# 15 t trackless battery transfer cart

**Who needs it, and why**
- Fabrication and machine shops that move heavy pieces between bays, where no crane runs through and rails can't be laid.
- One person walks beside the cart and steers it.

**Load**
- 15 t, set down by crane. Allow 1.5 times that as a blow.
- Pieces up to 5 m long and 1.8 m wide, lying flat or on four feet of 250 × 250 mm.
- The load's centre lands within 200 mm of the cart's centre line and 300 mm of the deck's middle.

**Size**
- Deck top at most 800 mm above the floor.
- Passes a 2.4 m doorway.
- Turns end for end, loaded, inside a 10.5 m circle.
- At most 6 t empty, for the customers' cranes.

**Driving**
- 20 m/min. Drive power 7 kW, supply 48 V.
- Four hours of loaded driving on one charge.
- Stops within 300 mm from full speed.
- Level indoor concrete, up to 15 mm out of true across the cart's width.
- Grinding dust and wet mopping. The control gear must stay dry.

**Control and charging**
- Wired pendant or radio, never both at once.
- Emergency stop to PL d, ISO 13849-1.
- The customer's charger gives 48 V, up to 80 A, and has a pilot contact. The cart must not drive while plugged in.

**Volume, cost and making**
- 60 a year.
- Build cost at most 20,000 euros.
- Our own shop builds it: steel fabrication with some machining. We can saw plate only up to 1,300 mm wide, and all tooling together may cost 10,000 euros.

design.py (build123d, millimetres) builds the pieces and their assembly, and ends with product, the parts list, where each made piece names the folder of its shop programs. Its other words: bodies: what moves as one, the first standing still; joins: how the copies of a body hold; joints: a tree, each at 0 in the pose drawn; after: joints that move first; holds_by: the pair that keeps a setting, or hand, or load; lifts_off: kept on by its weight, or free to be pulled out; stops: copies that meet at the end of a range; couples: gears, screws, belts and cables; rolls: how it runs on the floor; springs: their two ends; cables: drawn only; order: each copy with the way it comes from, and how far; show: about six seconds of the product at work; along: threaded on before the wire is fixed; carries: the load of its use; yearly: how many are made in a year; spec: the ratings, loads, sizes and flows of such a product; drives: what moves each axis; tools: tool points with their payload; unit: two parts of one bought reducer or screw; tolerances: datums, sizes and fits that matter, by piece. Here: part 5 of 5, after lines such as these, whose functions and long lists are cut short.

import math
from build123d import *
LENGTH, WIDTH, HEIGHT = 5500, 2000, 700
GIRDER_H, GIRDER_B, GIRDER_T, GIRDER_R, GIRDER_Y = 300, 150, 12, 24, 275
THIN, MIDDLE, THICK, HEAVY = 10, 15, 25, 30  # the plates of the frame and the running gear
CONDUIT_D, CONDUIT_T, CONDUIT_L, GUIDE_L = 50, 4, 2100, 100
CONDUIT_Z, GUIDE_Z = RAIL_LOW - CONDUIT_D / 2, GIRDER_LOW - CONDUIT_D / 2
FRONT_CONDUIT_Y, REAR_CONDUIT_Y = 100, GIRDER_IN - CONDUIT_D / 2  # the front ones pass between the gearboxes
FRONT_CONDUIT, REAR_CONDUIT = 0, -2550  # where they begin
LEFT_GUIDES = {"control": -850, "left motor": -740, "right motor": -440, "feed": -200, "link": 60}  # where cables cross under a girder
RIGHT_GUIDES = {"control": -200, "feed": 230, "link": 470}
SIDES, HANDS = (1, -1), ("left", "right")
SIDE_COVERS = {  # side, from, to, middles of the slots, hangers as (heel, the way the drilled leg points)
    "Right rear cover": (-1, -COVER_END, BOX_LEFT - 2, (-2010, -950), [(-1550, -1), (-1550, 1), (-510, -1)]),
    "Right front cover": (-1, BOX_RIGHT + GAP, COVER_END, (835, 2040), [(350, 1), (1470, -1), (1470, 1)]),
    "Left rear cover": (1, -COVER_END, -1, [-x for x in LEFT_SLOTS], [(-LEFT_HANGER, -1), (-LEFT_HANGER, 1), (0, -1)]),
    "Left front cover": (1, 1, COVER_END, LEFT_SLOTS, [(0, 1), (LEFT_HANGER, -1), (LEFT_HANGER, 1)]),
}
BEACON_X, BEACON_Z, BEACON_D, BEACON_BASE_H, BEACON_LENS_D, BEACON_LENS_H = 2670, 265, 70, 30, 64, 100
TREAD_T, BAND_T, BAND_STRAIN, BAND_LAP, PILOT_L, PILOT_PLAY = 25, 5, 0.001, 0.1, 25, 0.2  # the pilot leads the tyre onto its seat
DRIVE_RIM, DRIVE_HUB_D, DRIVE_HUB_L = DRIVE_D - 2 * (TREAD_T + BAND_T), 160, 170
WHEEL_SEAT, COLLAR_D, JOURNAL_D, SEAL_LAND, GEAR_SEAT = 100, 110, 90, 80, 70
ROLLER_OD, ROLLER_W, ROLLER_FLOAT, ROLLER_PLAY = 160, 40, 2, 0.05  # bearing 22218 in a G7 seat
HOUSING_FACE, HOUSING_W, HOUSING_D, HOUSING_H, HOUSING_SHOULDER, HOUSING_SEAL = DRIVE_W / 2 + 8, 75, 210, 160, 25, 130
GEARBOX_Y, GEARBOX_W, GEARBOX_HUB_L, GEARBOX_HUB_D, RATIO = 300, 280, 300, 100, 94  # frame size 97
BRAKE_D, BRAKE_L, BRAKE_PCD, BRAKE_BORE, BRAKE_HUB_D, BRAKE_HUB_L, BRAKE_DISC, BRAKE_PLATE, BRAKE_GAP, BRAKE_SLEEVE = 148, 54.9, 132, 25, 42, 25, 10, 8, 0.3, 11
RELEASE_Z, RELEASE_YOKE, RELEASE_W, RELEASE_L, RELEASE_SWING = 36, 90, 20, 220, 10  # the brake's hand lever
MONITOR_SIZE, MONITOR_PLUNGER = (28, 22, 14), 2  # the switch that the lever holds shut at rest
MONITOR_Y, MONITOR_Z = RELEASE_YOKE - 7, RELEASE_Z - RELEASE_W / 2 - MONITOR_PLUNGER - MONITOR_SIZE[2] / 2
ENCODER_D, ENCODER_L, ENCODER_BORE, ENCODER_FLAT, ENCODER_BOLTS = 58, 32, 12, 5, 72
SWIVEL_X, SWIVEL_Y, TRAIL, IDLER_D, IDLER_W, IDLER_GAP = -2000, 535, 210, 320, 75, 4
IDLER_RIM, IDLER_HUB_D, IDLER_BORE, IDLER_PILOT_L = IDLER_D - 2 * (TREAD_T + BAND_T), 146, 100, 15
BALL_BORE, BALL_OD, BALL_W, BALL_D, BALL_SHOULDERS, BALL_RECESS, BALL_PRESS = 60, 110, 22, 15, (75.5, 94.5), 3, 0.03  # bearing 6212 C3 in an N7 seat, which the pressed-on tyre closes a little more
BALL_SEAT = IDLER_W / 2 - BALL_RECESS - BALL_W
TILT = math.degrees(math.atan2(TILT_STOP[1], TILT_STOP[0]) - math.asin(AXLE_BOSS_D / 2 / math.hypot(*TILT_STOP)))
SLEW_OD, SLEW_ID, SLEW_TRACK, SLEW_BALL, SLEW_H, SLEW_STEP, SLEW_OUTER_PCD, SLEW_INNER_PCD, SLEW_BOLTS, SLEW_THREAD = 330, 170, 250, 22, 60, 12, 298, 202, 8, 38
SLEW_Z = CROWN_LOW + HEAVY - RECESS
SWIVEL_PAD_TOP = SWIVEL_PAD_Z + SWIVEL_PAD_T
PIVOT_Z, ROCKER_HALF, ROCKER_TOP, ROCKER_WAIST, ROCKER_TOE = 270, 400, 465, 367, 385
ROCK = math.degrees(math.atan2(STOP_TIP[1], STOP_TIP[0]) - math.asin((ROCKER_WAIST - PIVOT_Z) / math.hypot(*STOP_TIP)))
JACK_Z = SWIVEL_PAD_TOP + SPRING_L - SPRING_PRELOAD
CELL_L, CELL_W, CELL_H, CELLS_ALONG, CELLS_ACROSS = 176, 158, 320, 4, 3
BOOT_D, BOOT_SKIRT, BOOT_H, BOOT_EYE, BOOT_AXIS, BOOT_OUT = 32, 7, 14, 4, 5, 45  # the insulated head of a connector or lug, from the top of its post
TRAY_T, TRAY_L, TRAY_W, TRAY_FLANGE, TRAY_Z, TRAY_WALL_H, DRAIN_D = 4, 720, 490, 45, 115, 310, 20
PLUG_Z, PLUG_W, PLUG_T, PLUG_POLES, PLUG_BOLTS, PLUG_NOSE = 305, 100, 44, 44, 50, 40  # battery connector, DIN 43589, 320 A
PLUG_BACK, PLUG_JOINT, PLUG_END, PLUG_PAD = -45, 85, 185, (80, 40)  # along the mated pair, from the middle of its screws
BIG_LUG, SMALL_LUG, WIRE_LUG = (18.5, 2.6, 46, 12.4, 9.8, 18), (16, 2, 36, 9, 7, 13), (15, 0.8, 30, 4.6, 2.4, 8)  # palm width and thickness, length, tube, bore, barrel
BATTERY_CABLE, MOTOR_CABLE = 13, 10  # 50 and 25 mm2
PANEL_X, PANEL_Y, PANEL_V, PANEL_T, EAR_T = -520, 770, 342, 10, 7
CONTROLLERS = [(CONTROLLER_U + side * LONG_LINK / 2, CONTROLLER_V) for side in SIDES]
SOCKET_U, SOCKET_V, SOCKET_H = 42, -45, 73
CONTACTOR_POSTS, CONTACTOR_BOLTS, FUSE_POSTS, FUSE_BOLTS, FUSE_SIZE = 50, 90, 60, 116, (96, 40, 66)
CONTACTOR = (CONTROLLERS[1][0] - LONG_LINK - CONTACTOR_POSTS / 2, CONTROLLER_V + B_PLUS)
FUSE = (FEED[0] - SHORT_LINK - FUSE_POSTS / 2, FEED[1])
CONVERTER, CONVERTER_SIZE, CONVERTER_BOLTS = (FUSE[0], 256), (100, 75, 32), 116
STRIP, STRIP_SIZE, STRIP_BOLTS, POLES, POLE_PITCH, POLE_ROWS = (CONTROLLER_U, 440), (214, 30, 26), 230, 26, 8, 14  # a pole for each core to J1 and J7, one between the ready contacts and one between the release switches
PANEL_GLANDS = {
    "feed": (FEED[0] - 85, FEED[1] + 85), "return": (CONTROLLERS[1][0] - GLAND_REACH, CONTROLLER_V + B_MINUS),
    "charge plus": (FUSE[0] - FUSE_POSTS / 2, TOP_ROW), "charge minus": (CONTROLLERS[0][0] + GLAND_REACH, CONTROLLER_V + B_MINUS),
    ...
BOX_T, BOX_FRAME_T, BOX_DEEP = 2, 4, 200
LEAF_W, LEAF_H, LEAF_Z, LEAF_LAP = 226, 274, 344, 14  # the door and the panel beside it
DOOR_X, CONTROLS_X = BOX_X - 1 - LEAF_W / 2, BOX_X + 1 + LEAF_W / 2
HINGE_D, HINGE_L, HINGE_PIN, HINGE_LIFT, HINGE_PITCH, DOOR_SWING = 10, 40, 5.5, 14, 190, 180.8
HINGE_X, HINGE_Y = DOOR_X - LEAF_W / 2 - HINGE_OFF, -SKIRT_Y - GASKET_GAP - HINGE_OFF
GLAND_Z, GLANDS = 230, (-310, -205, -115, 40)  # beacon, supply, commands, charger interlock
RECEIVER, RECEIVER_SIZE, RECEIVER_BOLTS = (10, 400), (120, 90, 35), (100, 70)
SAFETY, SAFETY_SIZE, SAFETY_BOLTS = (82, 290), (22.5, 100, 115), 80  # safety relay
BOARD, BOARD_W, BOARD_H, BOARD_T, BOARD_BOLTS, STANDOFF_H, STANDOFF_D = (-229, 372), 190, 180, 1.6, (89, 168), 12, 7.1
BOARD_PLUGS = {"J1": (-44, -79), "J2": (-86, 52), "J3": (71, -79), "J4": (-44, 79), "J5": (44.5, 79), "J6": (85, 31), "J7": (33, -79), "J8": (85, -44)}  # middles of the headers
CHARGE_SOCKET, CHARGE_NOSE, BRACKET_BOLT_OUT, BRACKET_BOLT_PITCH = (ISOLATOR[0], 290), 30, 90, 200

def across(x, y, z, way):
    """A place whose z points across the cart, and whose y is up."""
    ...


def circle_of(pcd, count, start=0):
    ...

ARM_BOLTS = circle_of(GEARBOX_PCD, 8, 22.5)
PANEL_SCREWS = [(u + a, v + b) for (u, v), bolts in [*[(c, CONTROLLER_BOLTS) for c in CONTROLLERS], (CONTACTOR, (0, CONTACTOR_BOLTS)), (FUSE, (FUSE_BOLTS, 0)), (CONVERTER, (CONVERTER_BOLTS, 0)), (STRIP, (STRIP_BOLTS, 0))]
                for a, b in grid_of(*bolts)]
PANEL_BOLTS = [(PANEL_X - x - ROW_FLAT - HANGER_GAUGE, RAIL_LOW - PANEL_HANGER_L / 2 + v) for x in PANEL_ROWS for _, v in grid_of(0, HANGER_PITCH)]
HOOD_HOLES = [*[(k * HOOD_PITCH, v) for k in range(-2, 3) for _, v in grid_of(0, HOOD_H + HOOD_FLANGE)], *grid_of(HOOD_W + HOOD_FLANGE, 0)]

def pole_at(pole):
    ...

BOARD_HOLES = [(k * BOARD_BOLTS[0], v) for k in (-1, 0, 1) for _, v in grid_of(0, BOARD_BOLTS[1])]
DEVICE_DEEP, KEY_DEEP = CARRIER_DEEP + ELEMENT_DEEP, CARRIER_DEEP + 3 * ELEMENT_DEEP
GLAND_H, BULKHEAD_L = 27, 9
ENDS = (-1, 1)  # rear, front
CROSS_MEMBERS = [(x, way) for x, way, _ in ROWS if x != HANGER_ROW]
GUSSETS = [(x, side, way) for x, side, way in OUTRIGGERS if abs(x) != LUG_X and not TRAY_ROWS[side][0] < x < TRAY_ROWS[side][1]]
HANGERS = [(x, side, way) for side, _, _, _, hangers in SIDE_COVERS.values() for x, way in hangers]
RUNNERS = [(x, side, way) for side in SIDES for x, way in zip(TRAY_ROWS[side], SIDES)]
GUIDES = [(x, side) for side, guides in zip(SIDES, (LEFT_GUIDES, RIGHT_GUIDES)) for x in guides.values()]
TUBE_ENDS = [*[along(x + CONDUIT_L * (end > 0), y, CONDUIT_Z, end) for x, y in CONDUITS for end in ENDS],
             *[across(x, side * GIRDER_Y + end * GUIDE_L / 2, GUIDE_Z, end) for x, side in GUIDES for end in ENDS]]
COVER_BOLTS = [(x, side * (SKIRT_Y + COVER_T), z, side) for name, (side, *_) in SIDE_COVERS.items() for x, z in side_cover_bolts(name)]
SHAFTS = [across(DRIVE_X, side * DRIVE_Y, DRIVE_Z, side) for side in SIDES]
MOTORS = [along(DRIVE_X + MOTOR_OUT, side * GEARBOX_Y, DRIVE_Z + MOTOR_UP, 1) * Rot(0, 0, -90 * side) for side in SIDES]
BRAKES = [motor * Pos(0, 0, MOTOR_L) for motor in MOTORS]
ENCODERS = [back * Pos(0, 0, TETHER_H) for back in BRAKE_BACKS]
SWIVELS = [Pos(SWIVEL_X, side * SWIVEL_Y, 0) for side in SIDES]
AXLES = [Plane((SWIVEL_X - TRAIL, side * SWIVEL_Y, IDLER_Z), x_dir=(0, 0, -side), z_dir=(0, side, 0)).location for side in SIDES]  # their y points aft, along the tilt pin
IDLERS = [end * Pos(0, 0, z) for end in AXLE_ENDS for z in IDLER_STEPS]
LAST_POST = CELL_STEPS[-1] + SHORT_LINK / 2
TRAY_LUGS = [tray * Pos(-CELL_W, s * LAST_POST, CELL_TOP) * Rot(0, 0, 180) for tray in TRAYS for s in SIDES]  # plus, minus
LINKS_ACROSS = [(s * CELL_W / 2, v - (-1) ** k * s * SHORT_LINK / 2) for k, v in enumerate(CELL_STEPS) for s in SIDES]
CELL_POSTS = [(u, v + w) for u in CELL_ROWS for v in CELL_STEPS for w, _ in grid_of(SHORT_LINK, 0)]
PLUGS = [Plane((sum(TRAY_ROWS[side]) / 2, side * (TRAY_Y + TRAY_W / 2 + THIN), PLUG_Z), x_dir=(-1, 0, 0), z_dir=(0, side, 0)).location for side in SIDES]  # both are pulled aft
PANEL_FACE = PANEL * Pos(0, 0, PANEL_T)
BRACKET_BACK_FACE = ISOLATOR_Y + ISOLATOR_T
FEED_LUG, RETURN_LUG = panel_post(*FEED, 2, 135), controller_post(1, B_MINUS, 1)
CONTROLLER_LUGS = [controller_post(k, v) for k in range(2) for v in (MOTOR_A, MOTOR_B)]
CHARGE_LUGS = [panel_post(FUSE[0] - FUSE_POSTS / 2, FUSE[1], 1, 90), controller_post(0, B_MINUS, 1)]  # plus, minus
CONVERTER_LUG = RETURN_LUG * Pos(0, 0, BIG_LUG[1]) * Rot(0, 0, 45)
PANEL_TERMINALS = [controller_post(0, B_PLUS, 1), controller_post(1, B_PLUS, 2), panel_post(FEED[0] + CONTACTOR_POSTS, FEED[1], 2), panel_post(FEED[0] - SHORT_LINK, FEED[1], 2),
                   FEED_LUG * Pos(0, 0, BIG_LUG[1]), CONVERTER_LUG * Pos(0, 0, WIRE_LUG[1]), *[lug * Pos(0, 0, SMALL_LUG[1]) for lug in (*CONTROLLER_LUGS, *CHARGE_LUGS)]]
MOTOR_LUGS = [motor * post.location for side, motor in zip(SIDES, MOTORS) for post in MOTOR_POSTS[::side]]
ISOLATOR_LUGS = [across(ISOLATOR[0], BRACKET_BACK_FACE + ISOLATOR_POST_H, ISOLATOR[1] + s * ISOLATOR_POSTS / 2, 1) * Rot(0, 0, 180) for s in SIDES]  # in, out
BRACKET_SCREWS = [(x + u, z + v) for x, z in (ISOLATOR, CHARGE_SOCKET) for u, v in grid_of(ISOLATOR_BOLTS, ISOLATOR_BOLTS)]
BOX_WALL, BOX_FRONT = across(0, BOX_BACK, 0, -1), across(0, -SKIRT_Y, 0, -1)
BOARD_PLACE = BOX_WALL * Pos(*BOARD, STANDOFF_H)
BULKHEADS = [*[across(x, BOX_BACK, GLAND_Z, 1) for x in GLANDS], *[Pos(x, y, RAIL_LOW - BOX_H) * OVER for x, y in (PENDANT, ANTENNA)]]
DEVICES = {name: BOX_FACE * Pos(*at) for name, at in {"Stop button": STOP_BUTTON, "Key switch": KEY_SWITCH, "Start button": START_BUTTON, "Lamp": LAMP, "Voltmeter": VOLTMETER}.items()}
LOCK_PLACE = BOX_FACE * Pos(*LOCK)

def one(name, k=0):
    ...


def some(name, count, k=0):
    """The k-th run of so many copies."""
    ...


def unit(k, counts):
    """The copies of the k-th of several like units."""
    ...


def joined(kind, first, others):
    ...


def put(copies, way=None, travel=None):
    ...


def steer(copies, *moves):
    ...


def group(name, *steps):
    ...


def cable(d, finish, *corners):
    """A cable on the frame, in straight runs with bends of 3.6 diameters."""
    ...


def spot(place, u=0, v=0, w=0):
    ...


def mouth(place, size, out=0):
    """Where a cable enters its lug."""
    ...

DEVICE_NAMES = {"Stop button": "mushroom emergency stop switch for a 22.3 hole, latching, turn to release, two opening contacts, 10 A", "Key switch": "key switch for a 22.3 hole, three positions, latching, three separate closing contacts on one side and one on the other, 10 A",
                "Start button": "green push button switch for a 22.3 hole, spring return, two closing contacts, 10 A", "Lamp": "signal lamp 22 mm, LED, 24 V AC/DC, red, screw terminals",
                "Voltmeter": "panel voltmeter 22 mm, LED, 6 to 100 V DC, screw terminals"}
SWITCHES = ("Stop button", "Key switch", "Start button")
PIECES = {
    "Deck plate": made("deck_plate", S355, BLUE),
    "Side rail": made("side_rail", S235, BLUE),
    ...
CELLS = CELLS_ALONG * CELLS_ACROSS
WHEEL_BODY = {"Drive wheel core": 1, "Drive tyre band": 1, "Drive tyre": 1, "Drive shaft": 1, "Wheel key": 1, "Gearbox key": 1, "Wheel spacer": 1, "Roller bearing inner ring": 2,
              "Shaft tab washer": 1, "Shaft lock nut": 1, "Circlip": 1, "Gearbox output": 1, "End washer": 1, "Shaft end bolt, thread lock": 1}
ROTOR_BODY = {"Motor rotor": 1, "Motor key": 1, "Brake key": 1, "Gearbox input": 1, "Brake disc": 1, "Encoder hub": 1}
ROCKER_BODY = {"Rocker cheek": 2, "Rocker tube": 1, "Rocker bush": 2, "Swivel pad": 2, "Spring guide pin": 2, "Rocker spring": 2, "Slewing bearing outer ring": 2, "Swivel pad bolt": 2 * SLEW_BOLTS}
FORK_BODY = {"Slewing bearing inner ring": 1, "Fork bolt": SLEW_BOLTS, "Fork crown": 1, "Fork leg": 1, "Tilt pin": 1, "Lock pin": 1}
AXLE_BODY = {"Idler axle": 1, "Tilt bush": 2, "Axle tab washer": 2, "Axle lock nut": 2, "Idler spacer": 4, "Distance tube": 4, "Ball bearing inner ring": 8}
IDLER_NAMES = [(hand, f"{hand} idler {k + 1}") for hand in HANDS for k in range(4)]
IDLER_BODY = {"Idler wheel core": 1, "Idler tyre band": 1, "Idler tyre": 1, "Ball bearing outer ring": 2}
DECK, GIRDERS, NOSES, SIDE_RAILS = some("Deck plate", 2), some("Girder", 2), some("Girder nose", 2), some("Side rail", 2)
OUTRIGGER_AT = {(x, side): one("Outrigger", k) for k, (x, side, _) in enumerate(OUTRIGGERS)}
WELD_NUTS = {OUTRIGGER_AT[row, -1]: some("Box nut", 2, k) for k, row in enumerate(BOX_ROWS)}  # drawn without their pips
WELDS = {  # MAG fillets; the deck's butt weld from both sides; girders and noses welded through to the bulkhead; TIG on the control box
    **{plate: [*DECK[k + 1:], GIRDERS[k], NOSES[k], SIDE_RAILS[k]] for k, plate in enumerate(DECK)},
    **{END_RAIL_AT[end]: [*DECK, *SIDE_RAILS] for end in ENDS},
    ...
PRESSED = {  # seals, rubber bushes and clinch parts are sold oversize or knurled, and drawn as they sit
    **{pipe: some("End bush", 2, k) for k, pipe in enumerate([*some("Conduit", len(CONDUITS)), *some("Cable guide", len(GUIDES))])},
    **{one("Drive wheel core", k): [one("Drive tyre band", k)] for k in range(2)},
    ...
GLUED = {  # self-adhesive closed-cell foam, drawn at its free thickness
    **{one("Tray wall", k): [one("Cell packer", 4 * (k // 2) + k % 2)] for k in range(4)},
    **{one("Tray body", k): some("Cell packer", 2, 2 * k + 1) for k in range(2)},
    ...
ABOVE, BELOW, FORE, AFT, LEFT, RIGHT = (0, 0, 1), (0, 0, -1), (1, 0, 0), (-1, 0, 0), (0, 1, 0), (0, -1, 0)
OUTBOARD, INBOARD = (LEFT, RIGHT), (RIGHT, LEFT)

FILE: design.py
FRAME_STEPS = [
    *[group(f"{channel} with nuts", put(channel), put(nuts, ABOVE, 30)) for channel, nuts in WELD_NUTS.items()],
    *[group(f"{hand} spring seat", put(one("Spring seat", k)), put(some("Spring beam", 2, k), ABOVE, 100)) for k, hand in enumerate(HANDS)],
    put(DECK[0]), put(DECK[1], RIGHT, 50), put("Bolster bulkhead-1", BELOW, 350), put(GIRDERS + NOSES, BELOW, 350), put(some("Girder end plate", 2) + some("Nose end plate", 2), BELOW, 350),
    put(["Bolster tie-1", *some("Pivot hanger", 2)], BELOW, 550), put(some("Cross member", len(CROSS_MEMBERS)), BELOW, 550),
    put(some("Conduit", 2), FORE, 2800), put("Conduit-3", AFT, 2400),
    put(some("Bolster plate", 2), BELOW, 550), put(some("Bolster web", 2), BELOW, 550), put(some("Bearing pad", 4), BELOW, 200),
    *[put(f"@{hand} spring seat", BELOW, 350) for hand in HANDS],
    put([copy for copy in OUTRIGGER_AT.values() if copy not in WELD_NUTS], BELOW, 550), *[put(f"@{copy} with nuts", BELOW, 550) for copy in WELD_NUTS],
    put(some("Gusset", len(GUSSETS)), BELOW, 350), put(some("Torque lug", 4), BELOW, 450),
    *[put(SIDE_RAILS[k], OUTBOARD[k], 150) for k in range(2)], put("End rail-1", AFT, 150), put("End rail-2", FORE, 150),
    put(some("Rocker stop", 4) + some("Cable guide", len(GUIDES)), BELOW, 250),
    put(some("Corner post", 2) + some("Mirrored corner post", 2) + some("Beacon bracket", 2), BELOW, 350),
    put(some("Tray runner", len(RUNNERS)) + some("Panel hanger", 2) + some("Cover tab", 2), BELOW, 350),
    *[put([one("Cover hanger", k) for k, (_, _, way) in enumerate(HANGERS) if way == s], BELOW, 350) for s in SIDES],
    *[put(some("Lifting lug", 2, k), OUTBOARD[k], 100) for k in range(2)],
    *[put([bush for bush, place in zip(some("End bush", len(TUBE_ENDS)), TUBE_ENDS) if Plane(place).z_dir == Vector(way)], way, 20) for way in (AFT, FORE, LEFT, RIGHT)],
]


def drive_steps(k):
    """One drive unit, built on the bench and bolted under its pads."""
    hand, out, inward = HANDS[k], OUTBOARD[k], INBOARD[k]
    of = lambda *names: [one(name, k) for name in names]
    pair = lambda i, *names: [one(name, 2 * k + i) for name in names]
    bearing = ("Roller bearing outer ring", "Roller bearing inner ring")
    return [
        group(f"{hand} wheel", put(of("Drive wheel core")), put(of("Drive tyre band", "Drive tyre"), out, 300)),
        *[group(f"{hand} {which} housing", put(pair(i, "Bearing housing")), put(pair(i, "Housing seal"), way, 30),
                put(pair(i, "Housing nipple"), (way[1], 0, 0), 30), put(pair(i, "Grease relief"), (-way[1], 0, 0), 30)) for i, which, way in ((0, "outer", inward), (1, "inner", out))],
        group(f"{hand} inner cap", put(of("Inner cap")), put(of("Cap seal"), inward, 30)),
        group(f"{hand} torque arm", put(of("Torque arm")), put(of("Torque bush"), inward, 50)),
        group(f"{hand} gearbox", put(of("Gearbox case", "Gearbox output", "Gearbox input")), put(f"@{hand} torque arm", out, 70), put(some("Torque arm bolt, thread lock", len(ARM_BOLTS), k), out, 50)),
        group(f"{hand} motor", put(of("Motor stator", "Motor rotor")), put(of("Motor key", "Brake key"), out, 130),
              put(some("Motor lug", 2, k), inward, 30), put(some("Motor pole screw", 2, k), inward, 50)),
        group(f"{hand} drive", put(of("Drive shaft")), put(of("Wheel key"), ABOVE, 40), put(f"@{hand} wheel", out, 370), put(of("Wheel spacer"), out, 160),
              put(f"@{hand} outer housing", out, 120), put(pair(0, *bearing), out, 90), put(of("Shaft tab washer"), out, 40), put(of("Shaft lock nut"), out, 40), put(of("Outer cap"), out, 40), put(some("Cap bolt", 4, 2 * k), out, 50),
              put(f"@{hand} inner housing", inward, 380), put(pair(1, *bearing), inward, 350), put(of("Circlip"), inward, 310), put(f"@{hand} inner cap", inward, 310), put(some("Cap bolt", 4, 2 * k + 1), inward, 50),
              put(of("Gearbox key"), ABOVE, 220), put(f"@{hand} gearbox", inward, 360), put(of("End washer"), inward, 30), put(of("Shaft end bolt, thread lock"), inward, 70),
              put(f"@{hand} motor", FORE, 90), put(some("Motor screw", 4, k), FORE, 50),
              put(of("Brake body", "Brake plate", "Brake disc", "Brake lever", "Release switch"), FORE, 110), put(some("Brake screw", 3, k), FORE, 90),
              put(of("Encoder body", "Encoder hub", "Encoder tether"), FORE, 50), put(some("Encoder screw", 2, k), FORE, 50)),
        put(some("Housing shim", 2, k), BELOW, 400), put(f"@{hand} drive", BELOW, 450), put(some("Housing washer", 4, k), BELOW, 330), put(some("Housing bolt", 4, k), BELOW, 390),
        put(some("Torque shim", 2, k), BELOW, 100), put(pair(0, "Torque washer"), out, 30), put(pair(1, "Torque washer"), inward, 30), put(of("Torque bolt"), inward, 150), put(of("Torque nut"), out, 60),
    ]


def idler_group(k, out, inward):
    """One wheel, with its tyre and its two bearings."""
    rings = lambda i: [one(f"Ball bearing {which} ring", 2 * k + i) for which in ("outer", "inner")]
    return group(IDLER_NAMES[k][1], put(one("Idler wheel core", k)), put(unit(k, {"Idler tyre band": 1, "Idler tyre": 1}), out, 110),
                 put(rings(1), inward, 50), put(one("Distance tube", k), out, 80), put(rings(0), out, 50))


def axle_end_steps(k, out):
    """Two wheels are slid onto one end of an axle, and locked."""
    return [*[step for i in (2 * k, 2 * k + 1) for step in (put(f"@{IDLER_NAMES[i][1]}", out, 200), put(one("Idler spacer", i), out, 130))],
            put(one("Axle tab washer", k), out, 40), put(one("Axle lock nut", k), out, 40)]


def swivel_steps(k):
    """Four wheels on their axle and leg, under the slewing bearing."""
    hand, out, inward = HANDS[k], OUTBOARD[k], INBOARD[k]
    of = lambda *names: [one(name, k) for name in names]
    return [
        *[idler_group(4 * k + i, *((out, inward) if i < 2 else (inward, out))) for i in range(4)],
        group(f"{hand} fork", put(of("Fork crown")), put(of("Fork leg"), BELOW, 50)),
        group(f"{hand} axle", put(of("Idler axle")), put(one("Tilt bush", 2 * k), AFT, 50), put(one("Tilt bush", 2 * k + 1), FORE, 50)),
        group(f"{hand} swivel", put(f"@{hand} fork"), put(f"@{hand} axle", out, 380), put(of("Tilt pin"), AFT, 170), put(of("Lock pin"), out, 70),
              *axle_end_steps(2 * k, out), *axle_end_steps(2 * k + 1, inward),
              put(of("Slewing bearing outer ring", "Slewing bearing inner ring"), ABOVE, 40), put(some("Fork bolt", SLEW_BOLTS, k), ABOVE, 100)),
    ]


ROCKER_STEPS = [
    *swivel_steps(0), *swivel_steps(1),
    group("rocker beam", put("Rocker tube-1"), put("Rocker cheek-1", AFT, 120), put("Rocker cheek-2", FORE, 120), put(some("Swivel pad", 2), ABOVE, 100)),
    group("rocker", put("@rocker beam"), put("Rocker bush-1", AFT, 80), put("Rocker bush-2", FORE, 80), put(some("Spring guide pin", 2), ABOVE, 50),
          *[step for k in range(2) for step in (put(f"@{HANDS[k]} swivel", BELOW, 300), put(some("Swivel pad bolt", SLEW_BOLTS, k), ABOVE, 100))], put(some("Rocker spring", 2), ABOVE, 70)),
    *[step for k, hand in enumerate(HANDS) for step in (group(f"{hand} jack", put(unit(k, {"Jack pad": 1, "Preload jack": 1})), put(one("Jack nut", k), ABOVE, 90)), put(f"@{hand} jack", BELOW, 300))],
    put("@rocker", BELOW, 550), put("Rocker pin-1", FORE, 1130), put("Keeper-1", LEFT, 110), put(some("Keeper bolt", 2), FORE, 60),
    put("Grease nipple-1", AFT, 30), put("Grease nipple-2", FORE, 30),
]

SWITCHGEAR_STEPS = [
    group("power panel", put("Power panel-1"), put(some("Panel gland", len(PANEL_GLANDS)), RIGHT, 30),
          put([*some("Motor controller", 2), "Main contactor-1", "Fuse block-1", "Converter-1", "Terminal strip-1"], LEFT, 100), put(some("Panel screw", len(PANEL_SCREWS)), LEFT, 100),
          put([*some("Long link", 2), "Short link-1"], LEFT, 30), put("Long link-3", LEFT, 30), put([*some("Battery cable lug", 2), *some("Cable lug", 6)], LEFT, 30),
          put("Wire lug-1", LEFT, 30), put(some("Terminal screw", len(PANEL_TERMINALS)), LEFT, 40)),
    group("hood weldment", put("Hood shell-1"), put("Hood end-1", AFT, 30), put("Hood end-2", FORE, 30), put("Hood flange-1", RIGHT, 30)),
    group("hood", put("@hood weldment"), put("Hood gasket-1", RIGHT, 30)),
    group("isolator", put("Isolator bracket-1"), put(["Isolator-1", "Charging socket-1"], LEFT, 140), put(some("Switchgear screw", len(BRACKET_SCREWS)), RIGHT, 60), put("Socket cap-1", RIGHT, 30),
          put(some("Pole lug", 2, 2), LEFT, 50), put(some("Isolator pole screw", 2), LEFT, 60)),
    group("box weldment", put("Box shell-1"), put("Box rear side-1", AFT, 30), put("Box front side-1", FORE, 30), put("Box frame-1", RIGHT, 30), put(some("Hinge lower half", 2), RIGHT, 30)),
    group("door weldment", put("Box door-1"), put(some("Hinge upper half", 2), RIGHT, 30), put("Door stop-1", LEFT, 30)),
    group("door", put("@door weldment"), put("Box gasket-1", LEFT, 30), put(["Lock barrel-1", "Lock plug-1"], RIGHT, 40), put("Lock nut-1", LEFT, 30)),
    group("controls", put("Control panel-1"), put("Box gasket-2", LEFT, 30),
          *[put([f"{name} body-1", f"{name} {front}-1"], RIGHT, 60) for name, front in zip(DEVICE_NAMES, ("head", "lock", "cap", "lens"))], put("Voltmeter body-1", RIGHT, 60),
          put([f"{name} nut-1" for name in DEVICE_NAMES], LEFT, 60), put([f"{name} contacts-1" for name in SWITCHES], LEFT, 60)),
    group("control box", put("@box weldment"), put(some("Standoff", len(BOARD_HOLES)), LEFT, 30), put(some("Clinch nut", 2), AFT, 30),
          put("Relay board-1", RIGHT, 230), put(some("Board screw", len(BOARD_HOLES)), RIGHT, 230), put("Radio receiver-1", RIGHT, 240), put(some("Receiver screw", 4), LEFT, 30),
          put("Safety relay-1", RIGHT, 230), put(some("Safety relay screw", 2), LEFT, 30),
          put(some("Cable gland", len(GLANDS)), LEFT, 30), *[steer([one("Gland nut", k)], (0, -100, 0), (DOOR_X - x, 0, 30), (0, -130, 0)) for k, x in enumerate(GLANDS)],
          put(["Pendant socket-1", "Antenna-1"], BELOW, 30), put(["Gland nut-5", "Gland nut-6"], ABOVE, 30),
          put("@isolator", FORE, 30), put(some("Bracket screw", 2), FORE, 260)),
    put("@power panel", LEFT, 260), put(some("Panel bolt", len(PANEL_BOLTS)), LEFT, 260), put("@hood", LEFT, 260), put(some("Hood screw", len(HOOD_HOLES)), LEFT, 260),
    put("@control box", BELOW, 350), steer(some("Box bolt", 4), (0, 0, -32), (0, -40, 0), (0, 0, -40), (0, -200, 0)),
    {**steer(["@door"], (0, 0, HINGE_LIFT + 1), (0, -80, 0)), "turn": {"at": [HINGE_X, HINGE_Y, LEAF_Z], "axis": [0, 0, -1], "angle": 90}},
    *[steer([copy], (0, 25, 0), (150, 0, 0), (0, -120, 0)) for copy in ("Lock cam-1", "Lock screw, thread lock-1")],
    put("@controls", RIGHT, 130), put(some("Control panel screw", 4), RIGHT, 30),
    put("Beacon base-1", AFT, 110), put("Beacon lens-1", AFT, 110), put("Beacon base-2", FORE, 110), put("Beacon lens-2", FORE, 110), put(some("Beacon screw", 4), BELOW, 100),
]


def tray_steps(k):
    """One tray, filled and linked on the bench, then slid in on its runners, locked and plugged in."""
    hand, out, cells = HANDS[k], OUTBOARD[k], some("Battery cell", CELLS, k)
    return [
        group(f"{hand} tray weldment", put(one("Tray body", k)), put(some("Tray wall", 2, k), ABOVE, 400), put(some("Tray nut", 2, k), ABOVE, 30), put(one("Socket pad", k), out, 30)),
        group(f"{hand} battery", put(f"@{hand} tray weldment"), put(some("Cell packer", 4, k), ABOVE, 400), *[put(cell, ABOVE, 400) for cell in cells],
              put(unit(k, {"Short connector": 2, "Long connector": len(LINKS_ACROSS), "Battery fuse": 1, "Pole lug": 2}), ABOVE, 70), put(some("Cell screw", len(CELL_POSTS), k), ABOVE, 80),
              put(one("Battery socket", k), out, 30), put(some("Socket screw", 2, k), out, 70)),
        put(f"@{hand} battery", out, 700), put(some("Tray bolt", 2, k), BELOW, 420), steer([one("Battery plug", k)], (-PLUG_NOSE - 10, 0, 0), (0, SIDES[k] * 160, 0)),
    ]


COVER_STEPS = [
    *[put(one(name), (0, side, 0), 60) for name, (side, *_) in SIDE_COVERS.items()],
    *[put([one("Side cover bolt", k) for k, bolt in enumerate(COVER_BOLTS) if bolt[3] == side], (0, side, 0), 60) for side in SIDES],
    *[step for k, way in enumerate((AFT, FORE)) for step in (put(one("End cover", k), way, 60), put(some("End cover bolt", 4, k), way, 60))],
]

# Cable ways
RED_CABLE, BLACK_CABLE, GREY_CABLE, ORANGE_CABLE = "red rubber", "black rubber", "grey rubber", "orange rubber"
STRIP_TOP, HEADER_H, PIN_PITCH, LANES, GUIDE_REACH = STRIP_SIZE[2], 12, 5.08, 25, 125  # cables lie side by side on a circle of LANES


def under(side, name, k=0, count=1):
    """Both ends of a run through a guide, the outboard one first."""
    u, v = circle_of(LANES * (count > 1), count, 90)[k]
    return [((LEFT_GUIDES if side > 0 else RIGHT_GUIDES)[name] + u, side * (GIRDER_Y + w), GUIDE_Z + v) for w in (GUIDE_REACH, -GUIDE_REACH)]


def in_conduit(side, k, count):
    """Both ends of a run forward through a front conduit; the upper cables turn down last."""
    u, v = circle_of(LANES, count, 90)[k]
    return [(x, side * FRONT_CONDUIT_Y + u, CONDUIT_Z + v) for x in (FRONT_CONDUIT - 100, FRONT_CONDUIT + CONDUIT_L + 60 + 2 * v)]


def out_of_panel(name, high):
    """From so high over the power panel, out through a gland."""
    return [spot(PANEL_FACE, *PANEL_GLANDS[name], w) for w in (high, -100)]


def from_lug(lug, size, name):
    """From a lug on the power panel, out through its gland."""
    return [mouth(lug, size), *out_of_panel(name, mouth(lug, size).Y - PANEL_Y - PANEL_T)]


def from_strip(pole, row, high):
    """A terminal of the strip, and a point so high over the panel."""
    return [spot(PANEL_FACE * Pos(*STRIP), pole_at(pole), row * POLE_ROWS / 2, w) for w in (STRIP_TOP, high)]


def from_strip_out(pole, name, high):
    return [*from_strip(pole, 1, high), *out_of_panel(name, high)]


def from_boot(lug, out):
    return [spot(lug, BOOT_OUT + u, 0, BOOT_AXIS) for u in (0, out)]


def plug_pole(k, upper, end, out):
    """Where a lead enters the back of a tray's socket or the end of its plug."""
    return [spot(PLUGS[k], end + math.copysign(u, end), 0, PLUG_T / 2) + Vector(0, 0, upper * PLUG_POLES / 2) for u in (0, out)]


def tray_leads(k):
    """Over the tray's outer wall: the fore post to the socket's lower pole, the aft post along the wall to its upper one."""
    reach = TRAY_W / 2 + THIN + PLUG_T / 2 - CELL_W - BOOT_OUT
    (fore, fore_finish), (aft, aft_finish) = list(zip(TRAY_LUGS[2 * k:], (RED_CABLE, BLACK_CABLE)))[::SIDES[k]]
    back, turn = plug_pole(k, 1, PLUG_BACK, 80)
    return [cable(BATTERY_CABLE, fore_finish, *from_boot(fore, reach), *plug_pole(k, -1, PLUG_BACK, LAST_POST + PLUG_BACK)[::-1]),
            cable(BATTERY_CABLE, aft_finish, *from_boot(aft, reach), (turn.X, turn.Y, from_boot(aft, 0)[0].Z), turn, back)]


def to_header(name, out, v=0):
    """A point so far in front of a header of the relay board, and the header."""
    return [spot(BOARD_PLACE * Pos(*BOARD_PLUGS[name]), 0, v, BOARD_T + HEADER_H + w) for w in (out, 0)]


def into_box(k, header, out):
    """Through a gland of the control box, to a header."""
    return [*[spot(BULKHEADS[k], w=w) for w in (100, -STANDOFF_H - BOARD_T - HEADER_H - out)], *to_header(header, out)]


def to_beacon(end):
    return [(end * BEACON_X, y, BEACON_Z + BEACON_BASE_H / 2) for y in (-110, -BEACON_D / 2)]


def link_end(k):
    """From a plug's lower pole, round the tray's aft end and under the girder."""
    start, run = plug_pole(k, -1, PLUG_END, 0)[0], under(SIDES[k], "link")
    return [start, (run[0][0], start.Y, start.Z), (run[0][0], SIDES[k] * 560, start.Z), *run]


RETURN_RUN, RETURN_Y = plug_pole(0, 1, PLUG_END, 230), 620
POWER_CABLES = [
    *tray_leads(0), *tray_leads(1),
    cable(BATTERY_CABLE, BLACK_CABLE, *link_end(0), *link_end(1)[::-1]),
    cable(BATTERY_CABLE, RED_CABLE, *plug_pole(1, 1, PLUG_END, 220), *from_boot(ISOLATOR_LUGS[0], 160)[::-1]),
    cable(BATTERY_CABLE, RED_CABLE, *from_lug(FEED_LUG, BIG_LUG, "feed"), *under(1, "feed", 0, 2), *under(-1, "feed", 0, 2)[::-1], *from_boot(ISOLATOR_LUGS[1], 70)[::-1]),
    cable(BATTERY_CABLE, BLACK_CABLE, *from_lug(RETURN_LUG, BIG_LUG, "return")[:2], (PANEL_X - PANEL_GLANDS["return"][0], RETURN_Y, RETURN_RUN[1].Z), (RETURN_RUN[1].X, RETURN_Y, RETURN_RUN[1].Z), *RETURN_RUN[::-1]),
    *[cable(MOTOR_CABLE, ORANGE_CABLE, *from_lug(CONTROLLER_LUGS[k], SMALL_LUG, f"{hand} motor {post}"), *under(1, f"{hand} motor", *lane), *in_conduit(1, slot, 4), *from_boot(MOTOR_LUGS[k], 45)[::-1])
      for k, (hand, post, lane, slot) in enumerate((("left", "A", (2, 3), 2), ("left", "B", (0, 3), 0), ("right", "A", (5, 6), 1), ("right", "B", (4, 6), 3)))],
]
CHARGE_BACK = across(CHARGE_SOCKET[0], BRACKET_BACK_FACE + 40, CHARGE_SOCKET[1], 1)
CHARGE_CABLES = [
    cable(MOTOR_CABLE, RED_CABLE, *from_lug(CHARGE_LUGS[0], SMALL_LUG, "charge plus"), *under(1, "feed", 1, 2), *under(-1, "feed", 1, 2)[::-1], *[spot(CHARGE_BACK, -12, 7, w) for w in (150, 0)]),
    cable(MOTOR_CABLE, BLACK_CABLE, *from_lug(CHARGE_LUGS[1], SMALL_LUG, "charge minus"), *under(1, "control", 1, 3), *under(-1, "control", 2, 4)[::-1], *[spot(CHARGE_BACK, 0, -12, w) for w in (230, 0)]),
    cable(7, GREY_CABLE, *[spot(CHARGE_BACK, 12, 7, w) for w in (0, 172)], *into_box(3, "J3", 32)),
]
MONITOR_LEAD = [(MONITOR_SIZE[0] / 2, MONITOR_Y, MONITOR_Z), (90, MONITOR_Y, MONITOR_Z), (90, -100, MONITOR_Z), (0, -100, 28), (0, -BRAKE_D / 2, 28)]  # over the brake, to the root of its lead
CONTROL_CABLES = [
    cable(12, GREY_CABLE, *from_strip_out(20, "supply", 75), *under(1, "control", 0, 3), *under(-1, "control", 0, 4)[::-1], *into_box(1, "J1", 60)),
    cable(12, GREY_CABLE, *from_strip_out(14, "commands", 105), *under(1, "control", 2, 3), *under(-1, "control", 3, 4)[::-1], *into_box(2, "J7", 60)),
    cable(7, GREY_CABLE, *into_box(0, "J2", 32)[::-1], *under(-1, "control", 1, 4), *[(x, -REAR_CONDUIT_Y, CONDUIT_Z) for x in (REAR_CONDUIT + CONDUIT_L + 80, REAR_CONDUIT - 40)], *to_beacon(-1)),

    cable(7, GREY_CABLE, *from_strip_out(4, "beacon", 85), *under(1, "right motor", 0, 6), *in_conduit(-1, 4, 5), *to_beacon(1)),
    *[cable(6, GREY_CABLE, *from_strip_out(pole, f"{hand} brake", high), *under(1, "right motor", lane, 6), *in_conduit(-1, slot, 5), *[spot(brake, 0, -BRAKE_D / 2 - v, 40) for v in (110, 0)])
      for hand, brake, pole, high, lane, slot in zip(HANDS, BRAKES, (2, 0), (70, 55), (1, 3), (3, 2))],
    *[cable(4, GREY_CABLE, *[spot(brake, -side * u, v, w) for u, v, w in MONITOR_LEAD]) for side, brake in zip(SIDES, BRAKES)],
    *[cable(6, GREY_CABLE, *[spot(PANEL_FACE * Pos(*c), side * SOCKET_U, SOCKET_V, w) for w in (SOCKET_H - 6, 105)], *out_of_panel(f"{hand} encoder", 105), *under(1, f"{hand} motor", *lane),
            *in_conduit(-1, slot, 5), *[spot(encoder, 0, -ENCODER_D / 2 - v, 20) for v in (150, 0)])
      for hand, side, c, encoder, lane, slot in zip(HANDS, SIDES, CONTROLLERS, ENCODERS, ((1, 3), (2, 6)), (0, 1))],
    *[cable(6, GREY_CABLE, *from_strip(pole, -1, 110), *[spot(PANEL_FACE * Pos(*c), -side * SOCKET_U, SOCKET_V, w) for w in (110, SOCKET_H - 6)]) for side, c, pole in zip(SIDES, CONTROLLERS, (16, 7))],
    cable(5, GREY_CABLE, *from_strip(1, -1, 50), *[spot(PANEL_FACE * Pos(*CONTACTOR), u, v, 50) for u, v in ((80, 66), (80, 20), (50, 20))]),
    cable(5, GREY_CABLE, *from_strip(3, -1, 120), *[spot(PANEL_FACE * Pos(*CONVERTER), 22, 0, w) for w in (120, CONVERTER_SIZE[2])]),
    cable(3.5, RED_CABLE, spot(PANEL_FACE * Pos(*FUSE), 0, -FUSE_SIZE[1] / 2, 15), spot(PANEL_FACE * Pos(*CONVERTER), 0, CONVERTER_SIZE[1] / 2, 15)),
    cable(3.5, BLACK_CABLE, mouth(CONVERTER_LUG, WIRE_LUG), mouth(CONVERTER_LUG, WIRE_LUG, 6), *[spot(PANEL_FACE * Pos(*CONVERTER), 35, CONVERTER_SIZE[1] / 2 + v, w) for v, w in ((15, 83), (15, 15), (0, 15))]),
    *[cable(d, GREY_CABLE, *[spot(place, u, 0, -deep - w) for w in (0, 30)], *to_header("J6", 30, pin * PIN_PITCH))  # 4, 7, 2, 2 and 2 cores
      for place, (d, u, deep, pin) in zip(DEVICES.values(), ((4, 0, DEVICE_DEEP, 0), (6, -5, KEY_DEEP, 4), (4, 0, DEVICE_DEEP, -2), (4, 0, DEVICE_DEEP - 3, -4), (4, 0, DEVICE_DEEP - 3, -6)))],
    cable(8, GREY_CABLE, *[spot(BOX_WALL * Pos(*SAFETY), 0, SAFETY_SIZE[1] / 2 + v, 70) for v in (0, 35)], spot(BOARD_PLACE * Pos(*BOARD_PLUGS["J8"]), 0, 0, 70 - STANDOFF_H), to_header("J8", 0)[1]),
    cable(6, GREY_CABLE, *[spot(BOX_WALL * Pos(*RECEIVER), -35, 30, BOX_T + RECEIVER_SIZE[2] + w) for w in (0, 90)], *to_header("J4", 100)),
    cable(6, GREY_CABLE, *[spot(BULKHEADS[-2], w=-BULKHEAD_L - w) for w in (0, 22)], spot(BOARD_PLACE, 60, -90, 120), *to_header("J5", 60)),
    cable(4, BLACK_CABLE, *[spot(BULKHEADS[-1], w=-BULKHEAD_L - w) for w in (0, 60)], *[spot(BOX_WALL * Pos(*RECEIVER), -40, -RECEIVER_SIZE[1] / 2 - v, 20) for v in (40, 0)]),
]

PAYLOAD = 15000

product = {
    "name": "15 t trackless battery transfer cart",
    "yearly": 60,
    "pieces": PIECES,
    "bodies": {
        "frame": DECK,
        **{f"{hand} {body}": unit(k, counts) for body, counts in (("wheel", WHEEL_BODY), ("rotor", ROTOR_BODY), ("fork", FORK_BODY), ("axle", AXLE_BODY), ("release", {"Brake lever": 1})) for k, hand in enumerate(HANDS)},
        **{name: unit(k, IDLER_BODY) for k, (_, name) in enumerate(IDLER_NAMES)},
        "rocker": unit(0, ROCKER_BODY),
        "door": ["Box door-1", "Door stop-1", "Box gasket-1", *some("Hinge upper half", 2), "Lock barrel-1", "Lock nut-1"],
        "lock": ["Lock plug-1", "Lock cam-1", "Lock screw, thread lock-1"],
        "stop button": ["Stop button head-1"],
        "key": ["Key switch lock-1"],
    },
    "joins": [
        *[join for first, others in (*WELDS.items(), *WELD_NUTS.items()) for join in joined("weld", first, others)],
        *[join for first, others in PRESSED.items() for join in joined("press", first, others)],
        *[join for first, others in GLUED.items() for join in joined("glue", first, others)],
        *[[cell, one("Tray body", k), "rests"] for k in range(2) for cell in some("Battery cell", CELLS, k)],
    ],
    "joints": [  # the start button, the isolator's handle and the brakes' plates move too, inside their bought units, but are drawn fixed
        *[{"name": f"{hand} wheel", "type": "hinge", "on": "frame", "moves": f"{hand} wheel", "at": list(p.position), "axis": [0, 1, 0]} for hand, p in zip(HANDS, SHAFTS)],
        *[{"name": f"{hand} rotor", "type": "hinge", "on": "frame", "moves": f"{hand} rotor", "at": list(p.position), "axis": [1, 0, 0]} for hand, p in zip(HANDS, MOTORS)],
        {"name": "rocker", "type": "hinge", "on": "frame", "moves": "rocker", "at": [SWIVEL_X, 0, PIVOT_Z], "axis": [1, 0, 0], "range": [-round(ROCK, 2), round(ROCK, 2)]},  # it follows an uneven floor
        *[{"name": f"{hand} swivel", "type": "hinge", "on": "rocker", "moves": f"{hand} fork", "at": list(spot(p, w=SLEW_Z + SLEW_H / 2)), "axis": [0, 0, 1]} for hand, p in zip(HANDS, SWIVELS)],
        *[{"name": f"{hand} tilt", "type": "hinge", "on": f"{hand} fork", "moves": f"{hand} axle", "at": list(p.position), "axis": [1, 0, 0], "range": [-round(TILT, 2), round(TILT, 2)]} for hand, p in zip(HANDS, AXLES)],
        *[{"name": name, "type": "hinge", "on": f"{hand} axle", "moves": name, "at": list(p.position), "axis": [0, 1, 0]} for (hand, name), p in zip(IDLER_NAMES, IDLERS)],
        *[{"name": f"{hand} release", "type": "hinge", "on": "frame", "moves": f"{hand} release", "at": list(spot(p, w=RELEASE_Z)), "axis": [0, 0, -side], "range": [0, RELEASE_SWING],
           "holds_by": [one("Brake lever", k), one("Brake body", k)]} for k, (hand, side, p) in enumerate(zip(HANDS, SIDES, BRAKES))],  # for towing; behind the front cover
        {"name": "door", "type": "hinge", "on": "frame", "moves": "door", "at": [HINGE_X, HINGE_Y, LEAF_Z], "axis": [0, 0, -1], "range": [0, DOOR_SWING], "after": {"lock": 90}, "lifts_off": True, "holds_by": "hand"},
        {"name": "lock", "type": "hinge", "on": "door", "moves": "lock", "at": list(LOCK_PLACE.position), "axis": [0, -1, 0], "range": [0, 90], "holds_by": ["Lock plug-1", "Lock barrel-1"]},
        {"name": "stop button", "type": "slide", "on": "frame", "moves": "stop button", "at": list(DEVICES["Stop button"].position), "axis": [0, 1, 0], "range": [0, 5], "holds_by": ["Stop button head-1", "Stop button body-1"]},
        {"name": "key", "type": "hinge", "on": "frame", "moves": "key", "at": list(DEVICES["Key switch"].position), "axis": [0, -1, 0], "range": [-45, 45], "holds_by": ["Key switch lock-1", "Key switch body-1"]},  # radio, off, pendant
    ],
    "stops": [*[{"joint": "rocker", "at": side * round(ROCK, 2), "between": ["Rocker cheek-1", one("Rocker stop", 2 * k)]} for k, side in enumerate(SIDES)],
              *[{"joint": f"{hand} tilt", "at": way * round(TILT, 2), "between": [one("Idler axle", k), one("Fork leg", k)]} for k, hand in enumerate(HANDS) for way in SIDES]],
    "springs": [{"copy": one("Rocker spring", k), "from": ["rocker", list(spot(p, w=SWIVEL_PAD_TOP))], "to": ["frame", list(spot(p, w=JACK_Z))]} for k, p in enumerate(SWIVELS)],
    "couples": [{"follows": f"{hand} rotor", "drive": f"{hand} wheel", "ratio": RATIO, "between": [one("Gearbox input", k), one("Gearbox output", k)], "unit": True} for k, hand in enumerate(HANDS)],
    "drives": [{"joint": f"{hand} wheel", "by": [one("Motor stator", k), one("Motor rotor", k)], "rated": 1950, "peak": 5300, "speed": 96, "brake": True} for k, hand in enumerate(HANDS)],
    "tolerances": {
        "Bearing housing": {"features": [{"at": [(ROLLER_OD + ROLLER_PLAY) / 2, 0, HOUSING_SHOULDER + ROLLER_W / 2], "size": "JS7", "ra": 1.6}]},
        "Drive wheel core": {"features": [{"at": [-DRIVE_RIM * (1 + BAND_STRAIN) / 2, 0, 0], "size": "js7"}, {"at": [-WHEEL_SEAT / 2, 0, 0], "size": "H7", "ra": 1.6}]},
        "Idler wheel core": {"features": [{"at": [-IDLER_RIM * (1 + BAND_STRAIN) / 2, 0, 0], "size": "js7"},
                                          *[{"at": [(BALL_OD - BALL_PRESS) / 2, 0, end * (BALL_SEAT + BALL_W / 2)], "size": "JS7", "ra": 1.6} for end in ENDS]]},
    },
    "rolls": {"along": [1, 0, 0], "wheels": [*[[f"{hand} wheel", one("Drive tyre", k)] for k, hand in enumerate(HANDS)], *[[name, one("Idler tyre", k)] for k, (_, name) in enumerate(IDLER_NAMES)]]},
    "tools": [{"on": DECK[0], "at": [0, 0, HEIGHT], "payload_kg": PAYLOAD}],
    "carries": [{"on": DECK, "newtons": round(PAYLOAD * 9.81)}],
    # Supply rails
    #   48 V, 180 A lasting and 300 A at most: two trays of 12 cells in series, each with its fuse of 250 A and its plug; isolator, main contactor, both controllers; 50 mm2
    #   48 V, 80 A: charging socket to the fuse block's 80 A fuse, which lies behind the isolator, and to the controllers' minus; 25 mm2
    #   48 V, 10 A: the fuse block's small fuse to the converter on 2.5 mm2, and on by strip, J7 and a fuse of 2 A to the voltmeter and to relay K9, which wakes and precharges the controllers
    #   24 V, 10 A: converter, terminal strip, 14-core supply cable to header J1 of the relay board; fused there at 5 A for the brakes,
    #     2 A for contactor, beacons and lamp, and 2 A for key, stations and relays
    # Loads and inputs
    #   left and right motor, 88 A lasting and 240 A peak: each its controller, two cables of 25 mm2; encoders: each its controller's outer socket
    #   directions (relays K3 to K6) and speeds (0 to 5 V for 0 to 20 m/min, whose difference steers): J7, 10-core command cable, strip, each controller's inner socket;
    #     the board holds the difference to 1.25 V, and both speeds to 0.65 V unless both wheels go the same way, so that the rear corners sweep at 0.3 m/s at most
    #   key switch (J6): feeds either the pendant (J5) or the receiver (J4), never both, and with two more contacts bridges the receiver's stop contacts while the pendant is chosen
    #   safety relay (J8): two channels, each through stop button, receiver and pendant; the charging socket's pilot (J3) and the switch of either brake's hand release (J1) break its supply;
    #     it starts from the start button (J6), and only while the contactor's mirror contact is shut and no direction is given
    #   contactor coil, 0.5 A: the safety relay's first output, through the ready contacts of both controllers; K2 on the same line cuts the directions
    #   brakes, 1.7 A each: the safety relay's second output and K7 or K8, which its own controller pulls once its motor holds; a trip of either controller drops both
    #   beacons, 0.2 A each: K1, while a direction is given; the front one by the strip, the rear one from J2; lamp and voltmeter: J6
    #   the hand-held pendant, the radio transmitter and the charger stand apart, and are left out
    "cables": [*POWER_CABLES, *CHARGE_CABLES, *CONTROL_CABLES],
    "order": [*FRAME_STEPS, *drive_steps(0), *drive_steps(1), *ROCKER_STEPS, *SWITCHGEAR_STEPS, *tray_steps(0), *tray_steps(1), *COVER_STEPS],  # lugs are crimped on their cables once these are through the glands
    "show": [
        {"move": {"key": -45}, "seconds": 0.4},
        {"move": {"roll": 900}, "seconds": 2.8},
        {"move": {"roll": 900 - 2 * TRAIL, "left swivel": 180, "right swivel": 180}, "seconds": 1.2},
        {"move": {"roll": 0}, "seconds": 2},
    ],
    "spec": {"size": [LENGTH, None, HEIGHT], "grams": 5000000,
             "volts": 48, "watts": 7000, "run_hours": 4},
}
